**Product brief: outdoor battery box with timer**

**Who and why**
- Households that hang a lit star or similar decoration on a porch or balcony, with no outdoor mains socket.
- They want it to light itself every evening without being touched.

**What it is**
- A splash-proof battery box with a timer, a lead and a socket for one small lamp.
- One button, worked with the box shut: timer (6 hours on, 18 off), steady light, off.

**Must fit**
- Lamp: 3 V LED with E5 cap (5.3 mm thread, 1 mm pitch), 15 to 25 mA on fresh cells.
- The lamp socket passes through the star's 14 mm hole.
- Ordinary round cells from any supermarket, of every make within the standard.
- The gift carton leaves 90 x 80 x 32 mm for the shut box with all its fittings; the lead is packed beside it.

**Targets**
- Two weeks of evenings (84 hours of light) on one set of cells.
- Switching time drifts by no more than 10 minutes in two weeks.
- No more than 130 g with cells, since the box may hang by its lead.
- Lead at least 0.9 m long; it survives a 20 N pull at either end.
- IP44 with the box shut.
- Cells are changed without tools. The cover stays attached, and no opening step needs more than 25 N from a thumb.
- The opened cover survives a careless 10 N push at its edge.

**Volume and cost**
- 200,000 a year.
- Factory cost of 1.60 euros without cells.

**Who makes it**
- A moulder of seasonal electrical goods that also assembles them.
- It has no two-shot press.
- Assembly is by hand with seasonal staff, so no step may depend on adjustment.

# The design

## Lamp and cells

A 3 V LED needs some voltage to spare for a resistor, so two cells in series are too few and three (4.5 V) are enough. The guard diode takes 0.35 V and the fuse 0.08 V. That leaves 4.5 - 0.35 - 0.08 - 3.0 = 1.07 V for the resistor. New cells can start at 1.6 V each, which leaves 1.37 V. With 54 ohms the lamp would get 20 mA at 4.5 V but 25.4 mA on new cells, just over the limit. With 62 ohms it gets 17.3 mA and 22.1 mA, and is slightly dimmer.

| Cells | Result | Verdict |
|---|---|---|
| 3 AAA, about 1,100 mAh | 73 h even at 15 mA | Too short |
| 3 C, about 65 g each | 195 g | Too heavy |
| 2 AA and a step-up converter | Narrower, but adds a chip and a coil | Loses on cost |
| **3 AA, about 2,000 mAh** | 2,000 / 17.3 = 116 h; 69 g | Chosen |

AA cells vary from 13.5 to 14.5 mm in diameter and from 49.2 to 50.5 mm in length.

A timer running on a resistor and capacitor with 1% error drifts 14 minutes a day. A watch crystal within 50 ppm drifts 1 minute in two weeks. A ready-made timer chip counts it, so nothing has to be programmed.

## Three cells, flat and side by side

End to end, the cells are up to 151.5 mm long, which the carton rules out. Stacked two and one, they take 27.1 mm plus two walls, 30.3 mm in all. That leaves 1.7 mm for clearance and a button, and the top cell covers the others.

Side by side at 15.7 mm pitch they take 45.9 mm, which gives a case 50 mm wide with 1.6 mm walls. The middle cell is reversed, and two bridge contacts put the three in series.

The board could sit in the lid, but its wires would then flex at every opening. It goes in a bay 14.2 mm wide at the end of the cells, and the case becomes 76.5 mm long.

Each cell is pushed by a spring of 0.5 mm wire, 4.5 mm mean diameter, four active coils and 9 mm free length. The rate is 81,500 x 0.5⁴ / (8 x 4.5³ x 4) = 1.75 N/mm. The spring is 6.6 mm long with the shortest cell and 5.3 mm with the longest, so it presses with 4.2 to 6.5 N.

## Keeping splashes out without screws

| Question | Options | Decision |
|---|---|---|
| Seal | Two-shot seal: no press for it. Foam strip: takes a set. Silicone cord in a groove | Cord, held by its own fins, no glue |
| Closure | Screws: need a tool. Plain snap lid: the hand works against half of the seal's push, about 38 N. Latches with a ramp | Two latches |
| Pivot | Polypropylene film hinge: the lid is little more than half as stiff and bows about 1 mm at the ends. Steel pins: two more pieces to buy and fit. Moulded pins | Moulded pins that snap in |

The cord runs 249 mm round the rim. I estimate its push at 75 N, or 0.3 N/mm, shared by two hinges and two latches at 19 N each.

All four stations are on the long sides, so the short ends bow up by an estimated 0.6 mm. The body's tongue reaches 0.55 mm into a cord 1.9 mm high, and at that lift it would lose touch. The cord therefore grows to 2.25 mm at the ends, where 0.3 mm of squeeze remains. Latches at the ends would cure the bow but add pieces and labour.

## Hinges and latches that the seal pulls tight

**Hinge.** The seal pushes the lid's pins up. The body's hooks are closed above and open outward and down at 45°, so this load cannot push the pins out. A 3.6 mm pin has flats 2.6 mm apart, which line up with the 2.25 mm mouth only when the lid is 135° open.

The lid opens to 180°, where its heels meet the underside of the body's flange. A 10 N push on the flange's edge acts 57 mm from the hinge axis and the heels only 3.0 to 3.6 mm from it, so they carry 160 to 190 N. The pins then press down with 40 to 50 N on each hook, and a saddle rib under each lower jaw takes that to the wall.

**Latch.** Each latch hangs in two claws on the lid. These open upward, because the seal's load pulls the latch down. The nose slides under a rounded catch on the body, draws the lid down and clicks behind it. The blade is 11.5 x 1.8 mm and stands 2.6 mm off the line of pull: 19 x 2.6 / (11.5 x 1.8² / 6) = 8 MPa. Acetal yields at about 65 MPa, so it can carry that for a season, creep included.

## A button through a sealed lid

A silicone cap grips a 9 mm hole. Its plunger reaches a tall-stemmed switch on the board, so no wire crosses the hinge. With the lid hard down the gap is 0.05 mm. The seal lifts the latched lid there by an estimated 0.44 mm, which makes it 0.49 mm.

## The lead and its two ends

Two copper cores of 0.14 mm² lose only 4 mV over 1 m at 17.3 mA, so thin lead will do. Inside the end wall it is knotted, and the knot lies in a pocket filled with hot-melt adhesive. The knot takes the pull and the adhesive seals the hole.

At the other end, soft PVC is moulded round a bought E5 lampholder, whose 5.4 mm thread of 1 mm pitch takes the 5.3 mm cap. The lead leaves to the rear, in line with the socket, so that it follows through the star's hole. The housing measures 12.0 mm over its side lobe.

## Pieces, materials and processes

| Piece | Material and process | What that asks of the shape |
|---|---|---|
| Body, lid | ABS, injection moulded | 1.6 mm walls, 1° draft, thin ribs; slides for the hooks, claws and lead hole |
| Latch (2) | Acetal, injection moulded | One profile, drawn along its pins |
| Board cover | ABS, injection moulded | Flat plate with a cored post |
| Gasket, button cap | Silicone, compression moulded | Flash off the sealing faces; undercuts that strip |
| Contacts (4) | 0.5 mm DC01 steel, progressive die, nickel plated | Forms clear of edges and bends |
| Cell springs (3) | Spring steel, coiled, nickel plated | Straight coils that slip over a collar |
| Board | FR4, reflowed | Parts on one side; switch and wires soldered afterwards |
| Socket housing | PVC, moulded round the wired lampholder | Parted through the lead |

Bought: lampholder, 6 x 6 x 8.5 mm switch, 2.2 x 13 mm screw, lead with its shrink sleeve, link wire, adhesive and cells. The timer chip, crystal, resistor, diode and fuse aren't in the model yet.

The cost aim decides for plated steel over bronze contacts, moulded hinge pins, the ready-made timer chip and a single screw.

## Order of assembly

1. Build and test the board. Fix the springs on their contacts.
2. Solder the lead to the lampholder and mould the housing.
3. Feed the lead through the wall, knot it, and solder it and the link wire to the board.
4. Lay in the board and press in the contacts. Solder the plus contact to the board and the link wire to the minus contact.
5. Draw the knot to the wall and pour the adhesive.
6. Screw down the cover and load the cells.
7. Fit cap and gasket to the lid. Snap the lid in at 135°, then the latches.
8. Shut the box and test all three modes.

## Check against the brief

| Target | Verdict |
|---|---|
| 90 x 80 x 32 mm | Met: 80.5 x 69.1 x 27.6 mm over latches, hinges and button, plus up to 0.6 mm of height where the seal lifts the lid |
| 130 g | Met: 115 g |
| 15 to 25 mA | (4.8 - 0.35 - 0.08 - 3.0) / 62 = 22.1 mA on new cells and 1.07 / 62 = 17.3 mA at 4.5 V; to be tested. A 2.8 V lamp would draw 25.3 mA, so the buyer must give the spread |
| 84 h | 116 h by capacity at 17.3 mA on alkaline cells; to be tested in the cold. Zinc-carbon cells hold about half and miss it; ask the buyer whether to prescribe alkaline |
| 10 min drift | Met: about 1 min at 50 ppm, under 2 min with 40 ppm more for frost |
| Every make of cell | Met: 14.5 mm diameter, 49.2 to 50.5 mm length |
| Lead 0.9 m | Met: about 1 m |
| 14 mm hole | Met: 12.0 mm |
| No tools, cover attached | No tool needed. Attachment is open: a hard pull at 135° open can unsnap the lid; measure it, and narrow the hooks' mouths if a hand can do it |
| 25 N to open | Estimated 19 N; to be tested |
| 10 N on open cover | Estimated 36 MPa at the heels, close to what ABS bears, and more from a push at a corner; the 2 mm cheeks must be thickened, then tested |
| 20 N pull on lead | To be tested at both ends |
| IP44 | To be tested once the short ends are mended |
| 1.60 euros | Not costed; served by the choices above, to be added up before release |
| One button, three modes | Reached with the box shut; modes and hours to be tested |
| 200,000 a year, by hand | No step needs adjusting; mould cavities and labour to be worked out |

Weak spots still open:
- **Seal at the short ends.** Squeeze starts at about 13% and may fall to 4 to 9% as the ABS creeps and sizes vary. The lid's ends must be stiffened or latched; then this is the first thing to spray.
- **Button.** The gap may grow from 0.49 to 0.94 mm with creep and slack sizes, and the press from about 3 to 6.5 N. If samples confirm it, the membrane must be thinner.
- **Socket.** The centre core lies only 2 mm deep in the PVC. If it slips at 20 N, the housing must be longer. An empty socket is not splash-proof; ask the buyer if it needs a plug.
- **Light.** A plain resistor lets the lamp dim to less than half its current as the cells fall to 3.6 V. Whether that is bright enough is a question for the buyer.

design.py (build123d, millimetres) builds the pieces and their assembly, and ends with product, the parts list, where each made piece names the folder of its shop programs. Its other words: bodies: what moves as one, the first standing still; joins: how the copies of a body hold; joints: a tree, each at 0 in the pose drawn; after: joints that move first; holds_by: the pair that keeps a setting, or hand, or load; loose: taken away before the rest moves; stops: copies that meet at the end of a range; followers: pushed along until they touch; cables: drawn only; order: each copy with the way it comes from, and how far; show: about six seconds of the product at work; set: formed after fitting; in_place: wound, tied or threaded where it sits; limbs: a latch, tab or flap that bends as part of its piece; yearly: how many are made in a year; spec: the ratings, loads, sizes and flows of such a product; turn: leaves its place by turning.

FILE: design.py
"""Splash-proof box for three AA cells, with timer button, lead and E5 lamp socket."""

from functools import cache
from math import cos, radians, sin, tan

from build123d import *


# Case
case_w, case_l, case_r, case_h = 50, 76.5, 3, 25
wall, edge_r, root_r, draft, rib_draft = 1.6, 1.6, 0.7, 1, 0.5
seam_z, flange_out, flange_t, lid_flange_t = 17, 2, 3, 3.2
flange_w, flange_l = case_w + 2 * flange_out, case_l + 2 * flange_out
lid_h = case_h - seam_z
room_x, room_y = case_w / 2 - wall, case_l / 2 - wall
rib_t, foot_r, sunk = 1.1, 0.4, 0.5  # ribs, their feet, how far they run into a wall

# Seal: a cord of 30 Shore A, held in the lid's groove by two fins and squeezed by the body's tongue. It lifts
# the lid into hooks and latches and bows the lid's ends up, so it grows thicker toward them
seal_inset, cord_w, cord_h, cord_fin_w, cord_fin_t = 1.8, 1.2, 1.9, 2.1, 0.5
cord_end_h, cord_level_l = 2.25, 48
groove_w, groove_h, tongue_w, tongue_h, tongue_slope = 1.8, 2.3, 1.1, 0.95, 18
tongue_out = 0.15  # off the groove's middle, so that the groove's inner wall swings past it

# Two stations on each long side: hinges right, latches left
stations, station_l, axis_x = (-20.25, 20.25), 23.5, 30
hinge_z, lid_swing = seam_z - flange_t, 180
hinge_pin_d, hinge_barrel_d, hook_r, hook_w, hook_pitch = 3.6, 4.6, 3, 5, 13.4
pin_flats, hook_mouth, fitting_angle = 2.6, 2.25, 135  # a pin snaps in by its flats, with the lid so far open
mouth_angle = fitting_angle - 90  # below the horizontal, outward
saddle_w, saddle_h = 2.4, 5  # a rib under each hook's lower jaw, which bears the pin when the lid is pushed on its stop
cheek_t, cheek_r, cheek_top, cheek_arc_r, heel_r = 2, 2.7, 23.5, 10, 3.6
latch_z, latch_swing = 21, 225
latch_pin_d, latch_barrel_d, latch_w = 4, 4.4, 11.5
claw_r, claw_w, claw_top, claw_mouth = 3.4, 5.8, 23.5, 3.6
play = 0.2  # of a pin in its bore
claw_lift = play / 2  # the latch pin lies on the bottom of its bore, so its play costs no squeeze
catch_x, catch_z, catch_r = -28, 11.3, 0.8  # centre of the bead under the flange
blade_x, blade_t, knee_r = -0.6, 1.8, 0.8
barb_h, barb_angle, nose_x, nose_t, nose_drop = 0.65, 45, 4.8, 1.6, 0.4
skid_t, skid_r = 1.2, 18  # a fin under the nose, on which a hanging latch rides out over the body's rim
flex_z = -9  # where the blade gives as the barb passes the bead
tab_x, tab_z, tab_land = -5.5, -18, 1.5

# Button
button_at, cap_d, cap_h, cap_flat_d = (-16, 30.5), 12.5, 2.6, 4
cap_rim_h, cap_dome_r = 0.6, 11
cap_hole_d, cap_bead_d, cap_bead_h, cap_t, plunger_d = 9, 10.8, 1.4, 1, 3.6
plunger_gap = 0.05  # over the stem, with the lid hard down on the rim; the gasket lifts the latched lid and opens the gap
cap_grip = 0.3  # the skirt is squeezed by this much in the hole and across the wall

# Cell bay for IEC R6 cells, 14.5 x 50.5 at most
cell_d, cell_l, cell_pip_d, cell_pip_h = 14.3, 50.3, 5.1, 1.2
cell_max_d, cell_pitch, cell_z = 14.5, 15.7, 10
cell_xs = (-cell_pitch, 0, cell_pitch)
cradle_ys, cradle_top, divider_l, divider_top = (-21, 6), 6.5, 46, 10
strip_t, plate_w, plate_h, plate_r = 0.5, 9, 8, 1
pip_d, pip_h = 3, 0.8
spring_d, spring_wire, spring_l, spring_free = 5, 0.5, 5.5, 9
collar_d, collar_h, flare_d, flare_h = 3.9, 1.2, 4.3, 0.5  # the spring slips over the collar, which is then swelled and flared over its end coil
collar_hole_d = collar_d - strip_t
tooth_w, tooth_h = 1, 0.4  # a barb on each edge of a plate bites 0.3 into the end of its slot
near_y = -36.45  # backs of the contact plates
far_y = near_y + 2 * strip_t + pip_h + cell_l + spring_l
slot_w, slot_lip, slot_lead, post_t = strip_t + 0.1, 0.8, 0.4, 1.1
tag_w, tag_bend_r, tag_x, tag_reach, tag_rise, tag_tip = 1.2, 0.5, 2.7, 3.4, 0.5, -0.8
lug_w, lug_l, lug_hole_d = 3, 3.6, 1
lug_hole_y = -plate_h / 2 - lug_l + lug_w / 2
contact_seats = [  # x, y, turn, width of the plate
    (-cell_pitch / 2, near_y, 0, cell_pitch + plate_w),
    (cell_pitch / 2, far_y, 180, cell_pitch + plate_w),
    (-cell_pitch, far_y, 180, plate_w),
    (cell_pitch, near_y, 0, plate_w),
]

# Board bay
partition_t, cover_t, fit = 1.3, 1.2, 0.3
bay_y = far_y + partition_t
cover_z = seam_z - cover_t
board_z, board_t = 10.5, 1
board_top = board_z + board_t
board_x, board_y0, board_y1 = 22.6, bay_y + fit, 36.1
board_rib_xs = (button_at[0], 10)
screw_at, screw_d, screw_l, screw_head_d, boss_d, pilot_d, clear_d = (-5, 30.5), 2.2, 13, 4.2, 4.6, 1.7, 2.5
switch_w, switch_base_h, switch_h, stem_d, stroke = 6, 3.5, 8.5, 3.5, 0.25
leg_pitch, leg_hole_d = (6.5, 4.5), 1.1
pocket_x, pocket_y, pocket_fill, weir_z = 14.6, 29.5, 10.5, 12
notch_x, notch_y = pocket_x - partition_t - fit, pocket_y - partition_t - fit
core_d, link_d, lead_x, lead_z = 1.5, 1, 18.5, 6
plus_pad, tag_hole_d = (-cell_pitch + tag_x, far_y + tag_reach + strip_t / 2), 1.6
lamp_pads, minus_pad, wire_hole_d = ((16.5, 25.4), (20.5, 25.4)), (12.5, 25.4), 0.7

# Lamp socket: the lead is soldered to the tags of an E5 lampholder, and the housing is moulded round both
socket_at, socket_turn = (36.7, -43.6), -6
socket_d, socket_l, shoulder_d, shoulder_x, fin_t, fin_x = 8.4, 10, 6, -2.7, 3.2, -7.8
shell_d, shell_l, shell_t = 6, 6, 0.3
thread_d, thread_pitch, contact_z = 5.4, 1, 4.5  # holder E5 (IEC 60061): its rolled round thread, drawn plain, and the depth of its centre contact
insulator_d, insulator_t, shell_hole_d, eyelet_d, eyelet_head_d, leaf_t = 5, 0.4, 3, 1.4, 2.2, 0.15
terminal_w, eye_d, shell_tag_x, centre_tag_z = 1.6, 0.7, -4.1, 8
core_pitch = core_d - 0.1
lead_ends = [  # x and z of each core in the housing, from its rear face to its tag
    [(-core_pitch, socket_l), (-core_pitch, socket_l - 1), (shell_tag_x, shell_l + 1.3), (shell_tag_x, shell_l)],
    [(0, socket_l), (0, centre_tag_z)],
]

# An overhand knot in the lead bears on the end wall, inside the glue pocket
knot_at, knot_r, knot_depth = Vector(18.9, 33, 5.4), 0.9, 1.5
knot = [knot_at + (knot_r * (sin(t) + 2 * sin(2 * t)), -knot_depth * sin(3 * t), knot_r * (2 * cos(2 * t) - cos(t))) for t in map(radians, range(150, -151, -30))]

# The lead, about 1 m, lies in a hank with one turn round its waist
hank = [
    (23, 48.5, 6.5), (26, 50, 7), (28.5, 47, 7), (33.5, 39, 4.5), (40, 30.5, 5.5), (43, 22, 7), (47, 2, 7.5), (50, -6, 7), (56.5, -13.5, 5),
    (63, -22.5, 3.5), (66.5, -31, 2), (65, -36, 1.5), (60, -37.5, 1), (56.5, -37, 2.5), (44, -11.5, 2.5), (43, 2, 2), (40.5, 16.5, 1),
    (35.5, 35.5, 1), (35.5, 44, 1), (38, 48, 2), (40, 41.5, 3.5), (38, 26.5, 3), (40.5, 1, 2.5), (36.5, -13.5, 1), (32.5, -27.5, 1), (31, -38, 1),
    (33, -45, 1), (41, -45.5, 1), (47, -38, 1), (48.5, -28, 1), (49, -12.5, 1), (48, 1.5, 3), (53.5, 15.5, 1), (55.5, 26.5, 1), (53.5, 37.5, 1.5),
    (50, 39, 3.5), (46, 33.5, 4), (43.5, 20.5, 5.5), (44, 3.5, 6), (47, -7.5, 8.5), (56.5, -12.5, 7), (62.5, -20, 5.5), (65.5, -29.5, 4),
    (63, -37, 4.5), (54, -38.5, 3.5), (51.5, -35.5, 1), (51, -26, 2), (45, 1.5, 3), (49, 13, 2.5), (56, 20, 3), (61, 31, 2), (61, 39.5, 2),
    (58.5, 43, 3), (54, 37.5, 5), (49, 23, 5.5), (47, 1.5, 6), (49, -10.5, 5), (55, -21.5, 4), (60.5, -31, 3.5), (63, -32.5, 2), (63.5, -25, 1),
    (60, -14.5, 2), (48.5, 3, 4.5), (49, 12, 4), (55.5, 19, 5), (60, 29.5, 5), (57.5, 36.5, 3), (51, 34.5, 3), (45.5, 27, 2.5), (45, 4.5, 4.5),
    (52, -11.5, 3), (58.5, -20.5, 1.5), (59.5, -28.5, 1.5), (54.5, -33.5, 5), (48, -30.5, 5.5), (43.5, -20, 6), (42.5, -1.5, 4.5), (40.5, 26, 4),
    (43.5, 36, 3.5), (46.5, 38.5, 2.5), (49.5, 34, 1), (45.5, 19, 1), (44.5, 6, 1), (49, 0, 1), (51.5, 1, 3), (48, 1, 9.5), (44, 3, 8), (39.5, 2, 5.5),
    (38, -2, 2), (40.5, -11, 3), (38.5, -21.5, 4),
]
sleeve_d, sleeve_at = 4, 13  # a shrink sleeve on one run of the hank

standing = (Align.CENTER, Align.CENTER, Align.MIN)


def tray(inset, height):
    """The drafted form of lid or body, standing on the seam, `inset` inside its skin."""
    with BuildPart() as form:
        with BuildSketch():
            RectangleRounded(case_w - 2 * inset, case_l - 2 * inset, case_r - inset)
        extrude(amount=height - inset, taper=draft)
        fillet(form.edges().group_by(Axis.Z)[-1], max(edge_r - inset, 0.6))
    return form.part


def seal_band(width, shift=0):
    with BuildSketch() as band:
        for side, mode in ((1, Mode.ADD), (-1, Mode.SUBTRACT)):
            out = flange_out - seal_inset + shift + side * width / 2
            RectangleRounded(case_w + 2 * out, case_l + 2 * out, case_r + out, mode=mode)
    return band.sketch


def drafted(profile, width):
    """A side profile given a width, its cheeks drafted both ways from the profile's x axis."""
    with BuildPart() as wedge:
        with BuildSketch():
            Rectangle(station_l, width)
        extrude(amount=lid_h + flange_t, both=True, taper=rib_draft)
    with BuildPart() as part:
        with BuildSketch(Plane.XZ):
            add(profile)
        extrude(amount=width, both=True)
        add(wedge.part, mode=Mode.INTERSECT)
    return part.part


def snap_bore(pin_d, mouth_w, toward):
    """A bore for a pin, with a narrow mouth at that angle and a lead-in beyond it."""
    mouth = mouth_w / 2
    neck = ((pin_d + play) ** 2 / 4 - mouth**2) ** 0.5 + 0.2
    with BuildSketch() as bore:
        Circle((pin_d + play) / 2)
        Polygon((-mouth, 0), (mouth, 0), (mouth, neck), (mouth + 0.9, neck + 3), (-mouth - 0.9, neck + 3), (-mouth, neck), align=None)
    return bore.sketch.rotate(Axis.Z, toward - 90)


def pairs(x, z, pitch):
    """Two places at each station."""
    return [(x, y + side * pitch / 2, z) for y in stations for side in (-1, 1)]


def rib(x0, x1, y0, y1, height):
    """A drafted rib with a rounded foot, standing on z = 0."""
    with BuildPart() as part:
        Box(2 * case_w, 2 * case_l, wall, align=(Align.CENTER, Align.CENTER, Align.MAX))
        with BuildSketch(), Locations((x0, y0)):
            Rectangle(x1 - x0, y1 - y0, align=Align.MIN)
        extrude(amount=height, taper=rib_draft)
        fillet(part.faces().filter_by(Plane.XY).sort_by(Axis.Z)[1].inner_wires()[0].edges(), foot_r)
        split(bisect_by=Plane.XY)
    return part.part


def contact_posts(width):
    """Two slotted posts that hold a plate of that width against a wall at y = 0."""
    seat, top = cell_z - plate_h / 2 - wall, cell_z + plate_h / 2 - wall
    with BuildPart() as posts:
        add(rib(width / 2 - slot_lip, width / 2 + post_t + play, -sunk, strip_t + post_t, top))
        mirror(about=Plane.YZ)
        with BuildSketch(Plane.YZ):
            Polygon((0, seat), (slot_w, seat), (slot_w, top - 2 * slot_lead), (slot_w + slot_lead, top), (0, top), align=None)
        extrude(amount=(width + play) / 2, both=True, mode=Mode.SUBTRACT)
    return posts.part


@cache
def make_body():
    reach, to_wall = axis_x - flange_w / 2 + sunk, axis_x - case_w / 2 + sunk
    bore = snap_bore(hinge_pin_d, hook_mouth, -mouth_angle)
    with BuildSketch() as hook:
        Circle(hook_r)
        Rectangle(reach, flange_t, align=(Align.MAX, Align.MIN))
        add(bore, mode=Mode.SUBTRACT)
    with BuildSketch() as saddle:
        Polygon((0, 0), (-to_wall, sunk), (-to_wall, -saddle_h), (0.5, -hook_r + 0.1), align=None)
        add(bore, mode=Mode.SUBTRACT)
    with BuildSketch() as catch:
        drop, root = hinge_z - catch_z, -catch_x - flange_w / 2 + sunk
        Polygon((-catch_r, -drop), (catch_r, -drop), (root, 0), (root, root + catch_r), (-catch_r, 0), align=None)
        with Locations((0, -drop)):
            Circle(catch_r)
    with BuildPart() as body:
        # tray, flange and sealing tongue
        with Locations(Location((0, 0, seam_z), (180, 0, 0))):
            add(tray(0, seam_z))
        with BuildSketch(Plane.XY.offset(hinge_z)):
            RectangleRounded(flange_w, flange_l, case_r + flange_out)
        extrude(amount=flange_t)
        fillet(body.faces().filter_by(Plane.XY).sort_by(Axis.Z)[1].inner_wires()[0].edges(), root_r)
        with Locations(Location((0, 0, seam_z), (180, 0, 0))):
            add(tray(wall, seam_z), mode=Mode.SUBTRACT)
        with BuildSketch(Plane.XY.offset(seam_z)):
            add(seal_band(tongue_w, tongue_out))
        extrude(amount=tongue_h, taper=tongue_slope)
        # hinge hooks on their saddles, and catches
        with Locations(*pairs(axis_x, hinge_z, hook_pitch)):
            add(drafted(hook.sketch, hook_w))
            add(drafted(saddle.sketch, saddle_w))
        with Locations(*[(catch_x, y, hinge_z) for y in stations]):
            add(drafted(catch.sketch, latch_w))
        # cradles and dividers; a way for the link wire stays open along the wall
        span, middle = cell_pitch + plate_w / 2 + post_t + play, (near_y + far_y) / 2
        with BuildPart(mode=Mode.PRIVATE) as cradle:
            add(rib(-span, span, -rib_t / 2, rib_t / 2, cradle_top - wall))
            with Locations(*[(x, 0, cell_z - wall + (cell_max_d - cell_d) / 2) for x in cell_xs]):
                Cylinder(cell_max_d / 2, 2 * rib_t, rotation=(90, 0, 0), mode=Mode.SUBTRACT)
        with Locations(*[(0, y, wall) for y in cradle_ys]):
            add(cradle.part)
        with Locations((-cell_pitch / 2, middle, wall), (cell_pitch / 2, middle, wall)):
            add(rib(-rib_t / 2, rib_t / 2, -divider_l / 2, divider_l / 2, divider_top - wall))
        # partition, board ribs and the glue pocket's walls
        in_x, in_y = room_x + sunk, room_y + sunk
        with Locations((0, 0, wall)):
            add(rib(-in_x, span, far_y, bay_y, cover_z - wall))
            add(rib(pocket_x - partition_t, in_x, pocket_y - partition_t, pocket_y, cover_z - wall))
            add(rib(pocket_x - partition_t, pocket_x, pocket_y - partition_t, in_y, cover_z - wall))
            for x in board_rib_xs:
                add(rib(x - rib_t / 2, x + rib_t / 2, bay_y - sunk, in_y, board_z - wall))
        with Locations((plus_pad[0], far_y, cell_z + plate_h / 2)):
            Box(tag_w + 1, 3 * partition_t, flange_t, align=standing, mode=Mode.SUBTRACT)
        # the lead leaves the pocket by a notch above the glue's level
        with BuildSketch(Plane.XZ.offset(-pocket_y - 0.5)), Locations((lead_x, weir_z)):
            Trapezoid(2 * (core_d + fit), seam_z - weir_z, 90 + draft, align=(Align.CENTER, Align.MIN))
        extrude(amount=partition_t + 1, mode=Mode.SUBTRACT)
        # contact posts
        for x, y, turn, width in contact_seats:
            with Locations(Location((x, y, wall), (0, 0, turn))):
                add(contact_posts(width))
        # screw boss and lead hole
        with BuildSketch(Plane.XY.offset(wall)), Locations(screw_at):
            Circle(boss_d / 2)
        extrude(amount=board_z - wall, taper=rib_draft)
        with Locations((*screw_at, board_z)):
            Hole(pilot_d / 2, board_z - wall)
        add(lead_way(wall + 1), mode=Mode.SUBTRACT)
    return body.part


def lead_way(length):
    # the oblong way of the twin lead through the end wall
    with BuildPart() as way:
        with BuildSketch(Plane.XZ.offset(0.5 - room_y)), Locations((lead_x, lead_z)):
            SlotOverall(2 * core_d + fit, core_d + fit)
        extrude(amount=-length)
    return way.part


def make_lid():
    reach = axis_x - case_w / 2
    with BuildSketch() as claw:
        Circle(claw_r)
        rise = claw_top - latch_z
        Polygon((0, -claw_r), (reach + sunk, -claw_r), (reach + sunk, rise), (0.1 - claw_r, rise), (-claw_r, 0), align=None)
        with Locations((0, claw_lift)):
            add(snap_bore(latch_pin_d, claw_mouth, 90), mode=Mode.SUBTRACT)
        split(bisect_by=Plane.XZ.offset(-rise), keep=Keep.TOP)
        fillet(claw.vertices().group_by(Axis.Y)[-1].sort_by(Axis.X)[:3], 0.5)
        with Locations((axis_x - flange_w / 2 + sunk, seam_z + lid_flange_t - sunk - latch_z)):
            Rectangle(reach, reach, align=(Align.MIN, Align.MAX), mode=Mode.SUBTRACT)
    with BuildSketch() as cheek:
        # the heel meets the underside of the body's flange when the lid lies flat open
        crest, heel = (-reach - sunk, cheek_top - hinge_z), (heel_r, 0)
        x, z = flange_w / 2 - axis_x - sunk, flange_t + lid_flange_t - sunk
        with BuildLine():
            RadiusArc(crest, heel, cheek_arc_r)
            Polyline(heel, (-cheek_r, 0), (-cheek_r, flange_t), (x, flange_t), (x, z), (crest[0], z), crest)
        make_face()
        Circle(cheek_r)
    with BuildPart() as pin:
        Cylinder(hinge_pin_d / 2, station_l - cheek_t)
        Box(pin_flats, station_l, station_l, mode=Mode.INTERSECT)
    with BuildPart() as lid:
        # raised panel and grooved flange
        add(tray(0, lid_h))
        with BuildSketch():
            RectangleRounded(flange_w, flange_l, case_r + flange_out)
        extrude(amount=lid_flange_t)
        fillet(lid.faces().filter_by(Plane.XY).sort_by(Axis.Z)[1].inner_wires()[0].edges(), root_r)
        add(tray(wall, lid_h), mode=Mode.SUBTRACT)
        with BuildSketch():
            add(seal_band(groove_w))
        extrude(amount=groove_h, mode=Mode.SUBTRACT)
        # latch claws, open upward
        with Locations(*pairs(-axis_x, latch_z - seam_z, station_l - claw_w)):
            add(drafted(claw.sketch, claw_w))
        # hinge cheeks and pins
        with Locations(*pairs(axis_x, -flange_t, station_l - cheek_t)):
            add(drafted(cheek.sketch, cheek_t))
        with Locations(*[Location((axis_x, y, -flange_t), (90, 0, 0)) for y in stations]):
            add(pin.part)
            Cylinder(hinge_barrel_d / 2, hook_pitch - hook_w - 2 * play)
        # ribs that stiffen the panel and keep the cells down
        with Locations(*[Location((0, y, lid_h - wall), (180, 0, 0)) for y in cradle_ys]):
            add(rib(-room_x - sunk, room_x + sunk, -rib_t / 2, rib_t / 2, case_h - wall - cell_z - cell_max_d / 2 - 2 * fit))
        with Locations((*button_at, lid_h)):
            Hole(cap_hole_d / 2, wall)
    return lid.part


def make_latch():
    bead_x, seat = catch_x + axis_x, catch_z - catch_r - latch_z
    inner, outer, sole = blade_x + blade_t / 2, blade_x - blade_t / 2, seat - nose_t
    ramp = bead_x + catch_r * tan(radians(barb_angle / 2))
    barb = (ramp + barb_h / tan(radians(barb_angle)), seat + barb_h)
    chin, toe = (nose_x, seat - 0.4), (tab_x + tab_land, tab_z)
    with BuildPart() as latch:
        with BuildSketch(Plane.XZ) as profile:
            with BuildLine():
                # blade, nose with barb and lead-in, flared thumb tab
                corners = [
                    (inner, 0), (inner, seat), (ramp, seat), barb, (nose_x, barb[1] - nose_drop), chin, (nose_x - 1, sole),
                    (blade_x, sole), toe, (tab_x, tab_z), (tab_x, tab_z + 0.9), (outer, seat - 0.3), (outer, 0)]
                FilletPolyline(*corners, radius=[knee_r if corner == (inner, seat) else 0.4 for corner in corners], close=True)
            make_face()
            Circle(latch_barrel_d / 2)
            fillet(profile.vertices().filter_by_position(Axis.Y, -latch_barrel_d / 2, -latch_barrel_d / 4), 0.8)
        extrude(amount=latch_w / 2, taper=rib_draft)
        # skid
        with BuildSketch(Plane.XZ):
            with BuildLine():
                nose, tab = (chin[0] - 0.1, chin[1]), (toe[0] - 0.4, toe[1] + 0.1)
                RadiusArc(nose, tab, skid_r)
                Polyline(tab, (blade_x, chin[1]), nose)
            make_face()
        extrude(amount=skid_t / 2)
        with BuildSketch(Plane.XZ.offset(latch_w / 2)):
            Circle(latch_pin_d / 2)
        extrude(amount=(station_l - latch_w) / 2, taper=rib_draft)
        mirror(about=Plane.XZ)
    return latch.part


def make_gasket():
    with BuildPart() as gasket:
        out, rise = flange_out - seal_inset, cord_end_h - cord_h
        with BuildSketch(mode=Mode.PRIVATE) as loop:
            RectangleRounded(case_w + 2 * out, case_l + 2 * out, case_r + out)
        path = loop.wire()
        with BuildSketch(Plane(path @ 0, x_dir=(0, 0, 1), z_dir=path % 0)):
            with Locations((-rise / 2, 0)):
                SlotOverall(cord_end_h, cord_w)
            SlotOverall(cord_fin_w, cord_fin_t, rotation=90)
        sweep(path=path)
        # the face tapers from both ends to a level stretch on each long side
        level, taper_l = cord_level_l / 2, (case_l - cord_w - cord_level_l) / 2 + out
        with BuildSketch(Plane.YZ), Locations((0, -cord_h / 2)):
            Polygon((level, 0), (-level, 0), (-level - 2 * taper_l, -2 * rise), (level + 2 * taper_l, -2 * rise), align=None)
        extrude(amount=case_w, both=True, mode=Mode.SUBTRACT)
    return gasket.part

def make_button_cap():
    r, neck, bead, post = cap_d / 2, cap_hole_d / 2 + cap_grip, cap_bead_d / 2, plunger_d / 2
    hollow, low, tip = neck - cap_t, -wall - cap_bead_h, board_top + switch_h + plunger_gap - case_h
    with BuildPart() as cap:
        with BuildSketch(Plane.XZ):
            with BuildLine():
                RadiusArc((cap_flat_d / 2, cap_h), (r, cap_rim_h), cap_dome_r)
                # grooved skirt, membrane and plunger
                Polyline(
                    (r, cap_rim_h), (r, 0), (neck, 0), (neck, cap_grip - wall), (bead, cap_grip - wall), (bead, -wall - cap_grip), (cap_hole_d / 2 - 0.1, low), (hollow, low),
                    (hollow, cap_h - cap_t - 0.4), (post, cap_h - cap_t), (post, tip), (0, tip), (0, cap_h), (cap_flat_d / 2, cap_h),
                )
            make_face()
        revolve(axis=Axis.Z)
    return cap.part


def make_board_cover():
    with BuildPart() as cover:
        with BuildSketch(), Locations((0, far_y)):
            RectangleRounded(2 * (room_x - fit), room_y - far_y - fit, case_r - wall, align=(Align.CENTER, Align.MIN))
        extrude(amount=cover_t)
        with BuildSketch(Plane.XY.reverse()), Locations((screw_at[0], -screw_at[1])):
            Circle(boss_d / 2)
        extrude(amount=cover_z - board_top, taper=rib_draft)
        with Locations(screw_at):
            Hole(clear_d / 2)
        with Locations(button_at):
            Hole(stem_d / 2 + 2 * fit)
    return cover.part


def make_board():
    with BuildPart() as board:
        with BuildSketch() as outline:
            Polygon((-board_x, board_y0), (board_x, board_y0), (board_x, notch_y), (notch_x, notch_y), (notch_x, board_y1), (-board_x, board_y1), align=None)
            fillet(outline.vertices(), 0.8)
        extrude(amount=board_t)
        with Locations(screw_at):
            Hole(clear_d / 2)
        with Locations(button_at), GridLocations(*leg_pitch, 2, 2):
            Hole(leg_hole_d / 2)
        with Locations(plus_pad):
            Hole(tag_hole_d / 2)
        with Locations(*lamp_pads, minus_pad):
            Hole(wire_hole_d / 2)
    return board.part


def contact_plate(width, pips=(), collars=(), flared=True):
    # embossed pips for plus poles, drawn collars for springs
    neck, rim = (spring_d / 2 - spring_wire, flare_d / 2) if flared else (collar_d / 2, collar_d / 2)
    skin, top = strip_t / 2, strip_t + collar_h
    with BuildPart() as plate:
        with BuildSketch():
            RectangleRounded(width, plate_h, plate_r)
            with PolarLocations(width / 2, 2):
                Polygon((0, -tooth_w / 2), (tooth_h, 0), (0, tooth_w / 2), align=None)
        extrude(amount=strip_t)
        for x in pips:
            for z, mode in ((strip_t, Mode.ADD), (0, Mode.SUBTRACT)):
                with Locations((x, 0, z)):
                    Cone(pip_d / 2 + pip_h, pip_d / 2, pip_h, align=standing, mode=mode)
        for x in collars:
            with Locations((x, 0)):
                Hole(neck - skin)
            with BuildSketch(Plane.XZ), Locations((x, 0)):
                Polygon((neck - skin, 0), (neck, 0), (neck, top - flare_h), (rim, top), (rim - skin, top), (neck - skin, top - flare_h), align=None)
            revolve(axis=Axis((x, 0, 0), (0, 0, 1)))
    return plate.part


def make_bridge_contact(flared=True):
    return contact_plate(cell_pitch + plate_w, pips=[-cell_pitch / 2], collars=[cell_pitch / 2], flared=flared)


def make_plus_contact():
    # its tag arches over the partition and down into the board
    crown = plate_h / 2 + tag_rise + tag_bend_r + strip_t / 2
    back = -tag_reach - strip_t / 2
    with BuildPart() as contact:
        add(contact_plate(plate_w, pips=[0]))
        with BuildSketch(Plane.YZ.offset(tag_x)):
            with BuildLine():
                FilletPolyline((plate_h / 2, strip_t / 2), (crown, strip_t / 2), (crown, back), (tag_tip, back), radius=tag_bend_r + strip_t / 2)
            trace(line_width=strip_t)
        extrude(amount=tag_w / 2, both=True)
    return contact.part


def make_minus_contact(flared=True):
    # its lug takes the link wire
    with BuildPart() as contact:
        add(contact_plate(plate_w, collars=[0], flared=flared))
        with BuildSketch(), Locations((0, -plate_h / 2)):
            RectangleRounded(lug_w, 2 * lug_l, plate_r)
            Rectangle(lug_w, lug_l, align=(Align.CENTER, Align.MIN), mode=Mode.SUBTRACT)
        extrude(amount=strip_t)
        with Locations((0, lug_hole_y)):
            Hole(lug_hole_d / 2)
    return contact.part


def make_cell_spring():
    with BuildPart() as spring:
        with BuildSketch():
            Circle(spring_d / 2)
            Circle(spring_d / 2 - spring_wire, mode=Mode.SUBTRACT)
        extrude(amount=spring_l)
        # room between the first two turns, where the collar's rim lies
        with Locations((0, 0, collar_h - flare_h)):
            Cone(spring_d / 2 - spring_wire, flare_d / 2, flare_h, align=standing, mode=Mode.SUBTRACT)
    return spring.part


def socket_insert(beyond):
    # the lampholder on the end of its lead, which reaches that far beyond the housing
    with BuildPart() as insert:
        add([make_socket_shell(), make_insulator(), make_centre_contact()])
        for (x, rear), *rest in lead_ends:
            with BuildLine(Plane.XZ) as way:
                if len(rest) > 1:
                    FilletPolyline((x, rear + beyond), *rest, radius=1)
                else:
                    Line((x, rear + beyond), *rest)
            with BuildSketch(Plane.XY.offset(rear + beyond)), Locations((x, 0)):
                Circle(core_d / 2)
            sweep(path=way.line)
    return insert.part


def make_socket_housing():
    with BuildPart() as housing:
        with BuildSketch():
            Circle(socket_d / 2)
        extrude(amount=socket_l, taper=draft)
        with BuildSketch(), Locations((shoulder_x, 0)):
            Circle(shoulder_d / 2)
        extrude(amount=socket_l, taper=draft)
        with BuildSketch(), Locations((fin_x / 2, 0)):
            SlotOverall(-fin_x, fin_t)
        extrude(amount=socket_l, taper=draft)
        # the rear face is drafted both ways from the parting
        with BuildSketch(Plane.XZ):
            Rectangle(3 * socket_d, 2 * socket_l)
        extrude(amount=socket_d, both=True, taper=draft, mode=Mode.INTERSECT)
        Cylinder(shell_d / 2, shell_l, align=standing, mode=Mode.SUBTRACT)
        add(socket_insert(1), mode=Mode.SUBTRACT)
    return housing.part


def make_socket_shell():
    with BuildPart() as shell:
        Cylinder(shell_d / 2, shell_l, align=standing)
        # solder tag
        with BuildSketch(Plane.XY.offset(shell_l)), Locations((shell_tag_x / 2, 0)):
            SlotCenterToCenter(-shell_tag_x, terminal_w)
        extrude(amount=-shell_t)
        Cylinder(thread_d / 2, shell_l - shell_t, align=standing, mode=Mode.SUBTRACT)
        Hole(shell_hole_d / 2)
        with Locations((shell_tag_x, 0)):
            Hole(eye_d / 2)
    return shell.part


def make_insulator():
    # on both sides of the shell's floor
    with BuildPart() as insulator, Locations((0, 0, shell_l - shell_t / 2)):
        Cylinder(insulator_d / 2, shell_t + 2 * insulator_t)
        Cylinder(insulator_d, shell_t, mode=Mode.SUBTRACT)
        Cylinder(shell_hole_d / 2, shell_t)
        Hole(eyelet_d / 2)
    return insulator.part


def make_centre_contact():
    # a sprung leaf and a solder tag, riveted through the insulator
    grip, r = shell_t + 2 * insulator_t, eyelet_head_d / 2
    front = shell_l - shell_t - insulator_t
    with BuildPart() as contact:
        with Locations((0, 0, front + grip / 2)):
            Cylinder(r, grip + 2 * leaf_t)
            Cylinder(2 * r, grip, mode=Mode.SUBTRACT)
            Cylinder(eyelet_d / 2, grip)
        with BuildSketch(Plane.XZ):
            Polygon((r, front), (-r / 2, contact_z + leaf_t), (-r / 2, contact_z), (r, front - leaf_t), align=None)
        extrude(amount=terminal_w / 2, both=True)
        with BuildSketch(Plane.YZ), Locations((0, (front + grip + centre_tag_z) / 2)):
            Rectangle(terminal_w, centre_tag_z - front - grip)
            Circle(eye_d / 2, mode=Mode.SUBTRACT)
        extrude(amount=shell_t / 2, both=True)
    return contact.part


def make_lead_seal():
    # hot-melt adhesive as it sets in the pocket and through the wall, without the hollow that the knot leaves in it
    with BuildPart() as seal:
        with Locations((pocket_x - 0.3, pocket_y - 0.3, wall)):
            Box(room_x - pocket_x + 0.6, room_y - pocket_y + 0.6, pocket_fill - wall, align=Align.MIN)
        add(lead_way(wall + fit))
        add(make_body(), mode=Mode.SUBTRACT)
        with BuildSketch(Plane.XZ.offset(-knot_at.Y)), Locations((lead_x, lead_z)):
            SlotOverall(2 * core_d, core_d)
        extrude(amount=-case_l / 2, mode=Mode.SUBTRACT)
    return seal.part


def make_cell():
    with BuildPart() as cell:
        Cylinder(cell_d / 2, cell_l - cell_pip_h, align=standing)
        chamfer(cell.edges().filter_by(GeomType.CIRCLE), 0.4)
        Cylinder(cell_pip_d / 2, cell_l, align=standing)
    return cell.part


def make_screw():
    with BuildPart() as screw:
        with BuildSketch(Plane.XZ):
            r, head = screw_d / 2, screw_head_d / 2
            Polygon((0, -screw_l), (0.2, -screw_l), (r, 1.8 - screw_l), (r, 0), (head, 0), (head, 1), (1.4, 1.8), (0, 1.8), align=None)
        revolve(axis=Axis.Z)
        with Locations((0, 0, 1.8)):
            Box(2.2, 0.5, 2, mode=Mode.SUBTRACT)
            Box(0.5, 2.2, 2, mode=Mode.SUBTRACT)
    return screw.part


def make_switch():
    with BuildPart() as switch:
        Box(switch_w, switch_w, switch_base_h, align=standing)
        with Locations((0, 0, switch_base_h)):
            Hole(stem_d / 2 + 0.05, 1 + stroke)
        with Locations((0, 0, -0.75)), GridLocations(*leg_pitch, 2, 2):
            Box(0.6, 0.7, 5.5)
    return switch.part


def make_switch_stem():
    with BuildPart() as stem:
        with BuildSketch(Plane.XY.offset(switch_base_h - 1)):
            Circle(stem_d / 2)
        extrude(amount=switch_h - switch_base_h + 1)
    return stem.part


def facing(x, y, way, spin=0):
    """On a cell's axis, with z pointing along way * y."""
    return Location(Plane((x, y, cell_z), x_dir=(-way, 0, 0), z_dir=(0, way, 0))) * Rot(0, 0, spin)


socket = Pos(*socket_at, socket_d / 2) * Rot(0, 0, socket_turn) * Rot(-90, 0, 0)


def run(points):
    """Places and headings along a wire that lies through these points; the first and last only steer it."""
    points = [Vector(p) for p in points]
    return [(b, ((b - a).normalized() + (c - b).normalized()).normalized()) for a, b, c in zip(points, points[1:], points[2:])]


def core(side, pad, end):
    """One core of the twin lead: from its pad, over the pocket's wall, through the knot and the hank, to its tag in the socket."""
    rear = [(socket * Pos(-core_pitch / 2, 0, socket_l + z)).position for z in (3, 0)]
    weir = [(lead_x, y, weir_z + core_d) for y in (pad[1], pocket_y - partition_t, pocket_y + core_d / 2)]
    outlet = [(lead_x, y, lead_z) for y in (room_y - fit, case_l / 2, flange_l / 2)]
    way, across = [((*pad, board_top), (0, 0, 1))], Vector(1, 0, 0)
    for at, heading in run([*weir, *knot, *outlet, *hank, *rear]):
        level = heading.cross(Vector(0, 0, 1)).normalized()
        across = level if level.dot(across) > 0 else -level
        way.append((at + across * (side * core_d / 2), heading))
    inside = [(socket * Pos(x, 0, z)).position for x, z in end]
    return cable(core_d, way, run([inside[0] + rear[0] - rear[1], *inside, inside[-1] + rear[1] - rear[0]]))


def cable(d, way, in_socket=()):
    through = [[body, list(at), list(heading)] for body, stretch in (("frame", way), ("socket", in_socket)) for at, heading in stretch]
    return {"d": d, "finish": "#1c1c1d plastic", "through": through}


# The link wire runs from the minus lug along the foot of the wall to the board
link_x, link_z = room_x - 1.2, wall + 0.8
link = [
    ((cell_pitch, near_y + strip_t, cell_z + lug_hole_y), (0, 1, 0)), ((link_x, near_y + 9, link_z), (0, 1, 0)),
    ((link_x, bay_y, link_z), (0, 1, 0)), ((lead_x, minus_pad[1], link_z), (-1, 0, 0)), ((*minus_pad, board_z), (0, 0, 1)),
]

if __name__ == "__main__":
    bridge, spring, cell, latch = make_bridge_contact(), make_cell_spring(), make_cell(), make_latch()
    near_face, far_face = near_y + strip_t, far_y - strip_t
    assembly = Compound(children=[
        make_body(),  # Body-1
        Pos(0, 0, seam_z) * make_lid(),  # Lid-1
        *[Pos(-axis_x, y, latch_z) * latch for y in stations],  # Latch
        Pos(0, 0, seam_z + groove_h - cord_h / 2) * make_gasket(),  # Gasket-1
        Pos(*button_at, case_h) * make_button_cap(),  # Button cap-1
        Pos(0, 0, board_z) * make_board(),  # Board-1
        Pos(*button_at, board_top) * make_switch(),  # Switch-1
        Pos(*button_at, board_top) * make_switch_stem(),  # Switch stem-1
        Pos(0, 0, cover_z) * make_board_cover(),  # Board cover-1
        Pos(*screw_at, seam_z) * make_screw(),  # Cover screw-1
        facing(-cell_pitch / 2, near_y, 1) * bridge,  # Bridge contact-1
        facing(cell_pitch / 2, far_y, -1, 180) * bridge,  # Bridge contact-2
        facing(-cell_pitch, far_y, -1) * make_plus_contact(),  # Plus contact-1
        facing(cell_pitch, near_y, 1) * make_minus_contact(),  # Minus contact-1
        facing(-cell_pitch, near_face, 1) * spring,  # Cell spring-1
        facing(0, far_face, -1) * spring,  # Cell spring-2
        facing(cell_pitch, near_face, 1) * spring,  # Cell spring-3
        facing(-cell_pitch, near_face + spring_l, 1) * cell,  # Cell-1
        facing(0, far_face - spring_l, -1) * cell,  # Cell-2
        facing(cell_pitch, near_face + spring_l, 1) * cell,  # Cell-3
        make_lead_seal(),  # Lead seal-1
        socket * make_socket_housing(),  # Socket housing-1
        socket * make_socket_shell(),  # Socket shell-1
        socket * make_insulator(),  # Insulator-1
        socket * make_centre_contact(),  # Centre contact-1
    ])

black = "#1e1e1f plastic"
holder = "lampholder E5 with two solder tags"
product = {
    "name": "Battery box with timer",
    "yearly": 200000,
    "pieces": {
        "Body": {"folder": "body", "material": "ABS", "finish": black},
        "Lid": {"folder": "lid", "material": "ABS", "finish": black},
        "Latch": {"folder": "latch", "material": "acetal (POM)", "finish": black},
        "Gasket": {"folder": "gasket", "material": "silicone", "finish": "black rubber"},
        "Button cap": {"folder": "button_cap", "material": "silicone", "finish": "#18181a plastic"},
        "Board cover": {"folder": "board_cover", "material": "ABS", "finish": black},
        "Board": {"folder": "board", "material": "FR4", "finish": "green plastic"},
        "Bridge contact": {"folder": "bridge_contact", "material": "steel DC01", "finish": "nickel", "set": True},
        "Plus contact": {"folder": "plus_contact", "material": "steel DC01", "finish": "nickel"},
        "Minus contact": {"folder": "minus_contact", "material": "steel DC01", "finish": "nickel", "set": True},
        "Cell spring": {"folder": "cell_spring", "material": "spring steel", "finish": "nickel"},
        "Socket housing": {"folder": "socket_housing", "material": "PVC", "finish": black},
        "Socket shell": {
            "bought": holder, "finish": "brass", "material": "brass C260", "grams": 0.3,
            "threads": [{"male": False, "d": thread_d, "pitch": thread_pitch, "from": [0, 0, 0], "to": [0, 0, contact_z]}]},
        "Insulator": {"bought": holder, "finish": "#6b3f22 plastic", "material": "phenolic laminate", "grams": 0.02},
        "Centre contact": {"bought": holder, "finish": "brass", "material": "phosphor bronze", "grams": 0.04},
        "Switch": {"bought": "tactile switch 6 x 6 x 8.5, 12 V 50 mA, 1.6 N", "finish": "black plastic", "material": "PA6", "grams": 0.3},
        "Switch stem": {"bought": "tactile switch 6 x 6 x 8.5, 12 V 50 mA, 1.6 N", "finish": "black plastic", "material": "PA6", "grams": 0.1},
        "Cover screw": {"bought": "TAPPING 2.2x13"},
        "Cell": {"bought": "CELL AA", "grams": 23},
        "Lead seal": {"bought": "hot-melt potting resin (EVA), in the case", "finish": black, "material": "resin", "grams": 0.4},
    },
    "bodies": {
        "frame": ["Body-1"], "lid": ["Lid-1", "Gasket-1"], "button": ["Button cap-1"], "near latch": ["Latch-1"], "far latch": ["Latch-2"], "stem": ["Switch stem-1"],
        "socket": ["Socket housing-1", "Socket shell-1", "Insulator-1", "Centre contact-1"],
    },
    "joins": [
        ["Gasket-1", "Lid-1", "press"], ["Button cap-1", "Lid-1", "snap"],
        ["Switch-1", "Board-1", "solder"], ["Plus contact-1", "Board-1", "solder"],
        ["Lead seal-1", "Body-1", "glue"],
        *[[contact, "Body-1", "press"] for contact in ("Bridge contact-1", "Bridge contact-2", "Plus contact-1", "Minus contact-1")],
        ["Cell spring-1", "Bridge contact-1", "crimp"], ["Cell spring-2", "Bridge contact-2", "crimp"], ["Cell spring-3", "Minus contact-1", "crimp"],
        # a cell lies on its cradles and is also gripped end to end by its spring, with 4 to 7 N
        *[[f"Cell-{n}", "Body-1", "rests"] for n in (1, 2, 3)],
        ["Lid-1", "Body-1", "snap"], ["Latch-1", "Lid-1", "snap"], ["Latch-2", "Lid-1", "snap"],
        *[["Socket housing-1", part, "overmould"] for part in ("Socket shell-1", "Insulator-1", "Centre contact-1")],
    ],
    "joints": [
        {"name": "lid", "type": "hinge", "on": "frame", "moves": "lid", "at": [axis_x, 0, hinge_z], "axis": [0, 1, 0], "range": [0, lid_swing], "after": {"near latch": 60, "far latch": 60, "socket": socket_l}, "holds_by": "hand"},
        {"name": "near latch", "type": "hinge", "on": "lid", "moves": "near latch", "at": [-axis_x, stations[0], latch_z], "axis": [0, 1, 0], "range": [0, latch_swing], "holds_by": ["Latch-1", "Body-1"]},
        {"name": "far latch", "type": "hinge", "on": "lid", "moves": "far latch", "at": [-axis_x, stations[1], latch_z], "axis": [0, 1, 0], "range": [0, latch_swing], "holds_by": ["Latch-2", "Body-1"]},
        {"name": "button", "type": "slide", "on": "lid", "moves": "button", "at": [*button_at, case_h], "axis": [0, 0, -1], "range": [0, plunger_gap + stroke]},
        {"name": "press", "type": "slide", "on": "frame", "moves": "stem", "at": [*button_at, board_top], "axis": [0, 0, -1], "range": [0, stroke]},
        {"name": "socket", "type": "slide", "on": "frame", "moves": "socket", "at": [*socket_at, socket_d / 2], "axis": [0, -1, 0], "range": [0, socket_l], "loose": True},
    ],
    "limbs": [
        {"name": f"{side} blade", "of": f"Latch-{n}", "box": [[tab_x - 1, -latch_w, tab_z - 2], [nose_x + 1, latch_w, flex_z]], "at": [blade_x - axis_x, stations[n - 1], latch_z + flex_z], "axis": [0, 1, 0], "range": [0, 7.5]}
        for n, side in ((1, "near"), (2, "far"))],
    "followers": [
        *[{"joint": blade, "between": [blade, "Body-1"], "toward": -1} for blade in ("near blade", "far blade")],
        {"joint": "press", "between": ["Switch stem-1", "Button cap-1"], "toward": -1}],
    # the lead's two cores are webbed together and lie loose outside the case, and the last entry is the sleeve on them
    "cables": [
        core(-1, lamp_pads[0], lead_ends[0]), core(1, lamp_pads[1], lead_ends[1]),
        cable(link_d, link), cable(sleeve_d, run(hank[sleeve_at - 1:sleeve_at + 3])),
    ],
    "stops": [
        {"joint": "lid", "at": lid_swing, "between": ["Lid-1", "Body-1"]},
        *[{"joint": f"{side} latch", "at": latch_swing, "between": [f"Latch-{n}", "Lid-1"]} for n, side in ((1, "near"), (2, "far"))]],
    # the board's 62 ohms pass 17.3 mA at 4.5 V; IP44 holds for the shut case, not for the empty socket
    "spec": {"volts": 4.5, "watts": 0.078, "ip": 44, "run_hours": 116, "grams": 115, "size": [None, None, case_h + cap_h], "mates": [["Socket shell-1", "E5"]]},
    "order": [
        {"put": ["Body-1"]},
        # the lead is soldered to the holder's tags in the open; then the housing is moulded round them
        {"group": "socket", "steps": [
            {"put": ["Socket shell-1", "Insulator-1", "Centre contact-1"]},
            {"put": ["Socket housing-1"], "from": [-sin(radians(socket_turn)), cos(radians(socket_turn)), 0], "travel": socket_l}]},
        {"put": ["@socket"], "from": [0, -1, 0], "travel": 20},
        {"group": "timer", "steps": [{"put": ["Board-1"]}, {"put": ["Switch-1", "Switch stem-1"], "from": [0, 0, 1], "travel": 10}]},
        # the link wire and the lead, fed through the wall and knotted, are soldered to the board before it goes in
        {"put": ["@timer"], "from": [0, 0, 1], "travel": 20},
        {"put": ["Plus contact-1"], "from": [0, 0, 1], "travel": 20},
        *[step for n, contact, way in ((1, "Bridge contact-1", 1), (2, "Bridge contact-2", -1), (3, "Minus contact-1", 1)) for step in (
            {"group": f"sprung contact {n}", "steps": [{"put": [f"Cell spring-{n}"]}, {"put": [contact], "from": [0, -way, 0], "travel": 10}]},
            {"put": [f"@sprung contact {n}"], "from": [0, 0, 1], "travel": 20})],
        {"put": ["Lead seal-1"], "in_place": "poured"},
        {"put": ["Board cover-1"], "from": [0, 0, 1], "travel": 15},
        {"put": ["Cover screw-1"], "from": [0, 0, 1], "travel": 20},
        {"put": ["Cell-1", "Cell-2", "Cell-3"], "from": [0, 0, 1], "travel": 25},
        {"group": "top", "steps": [{"put": ["Lid-1"]}, {"put": ["Button cap-1"], "from": [0, 0, 1], "travel": 10}, {"put": ["Gasket-1"], "from": [0, 0, -1], "travel": 10}]},
        {"put": ["@top"], "turn": {"at": [axis_x, 0, hinge_z], "axis": [0, 1, 0], "angle": fitting_angle}, "path": [[5 * cos(radians(mouth_angle)), 0, -5 * sin(radians(mouth_angle))], [30, 0, 0]]},
        {"put": ["Latch-1", "Latch-2"], "turn": {"at": [-axis_x, 0, latch_z], "axis": [0, 1, 0], "angle": 90}, "from": [0, 0, 1], "travel": 15},
    ],
    "show": [
        {"move": {"near latch": 70, "far latch": 70}, "seconds": 0.8},
        {"move": {"lid": 135}, "seconds": 1.8},
        {"move": {"lid": 0}, "seconds": 1.6},
        {"move": {"near latch": 0, "far latch": 0}, "seconds": 0.8},
        {"move": {"button": plunger_gap + stroke}, "seconds": 0.5},
        {"move": {"button": 0}, "seconds": 0.5},
    ],
}
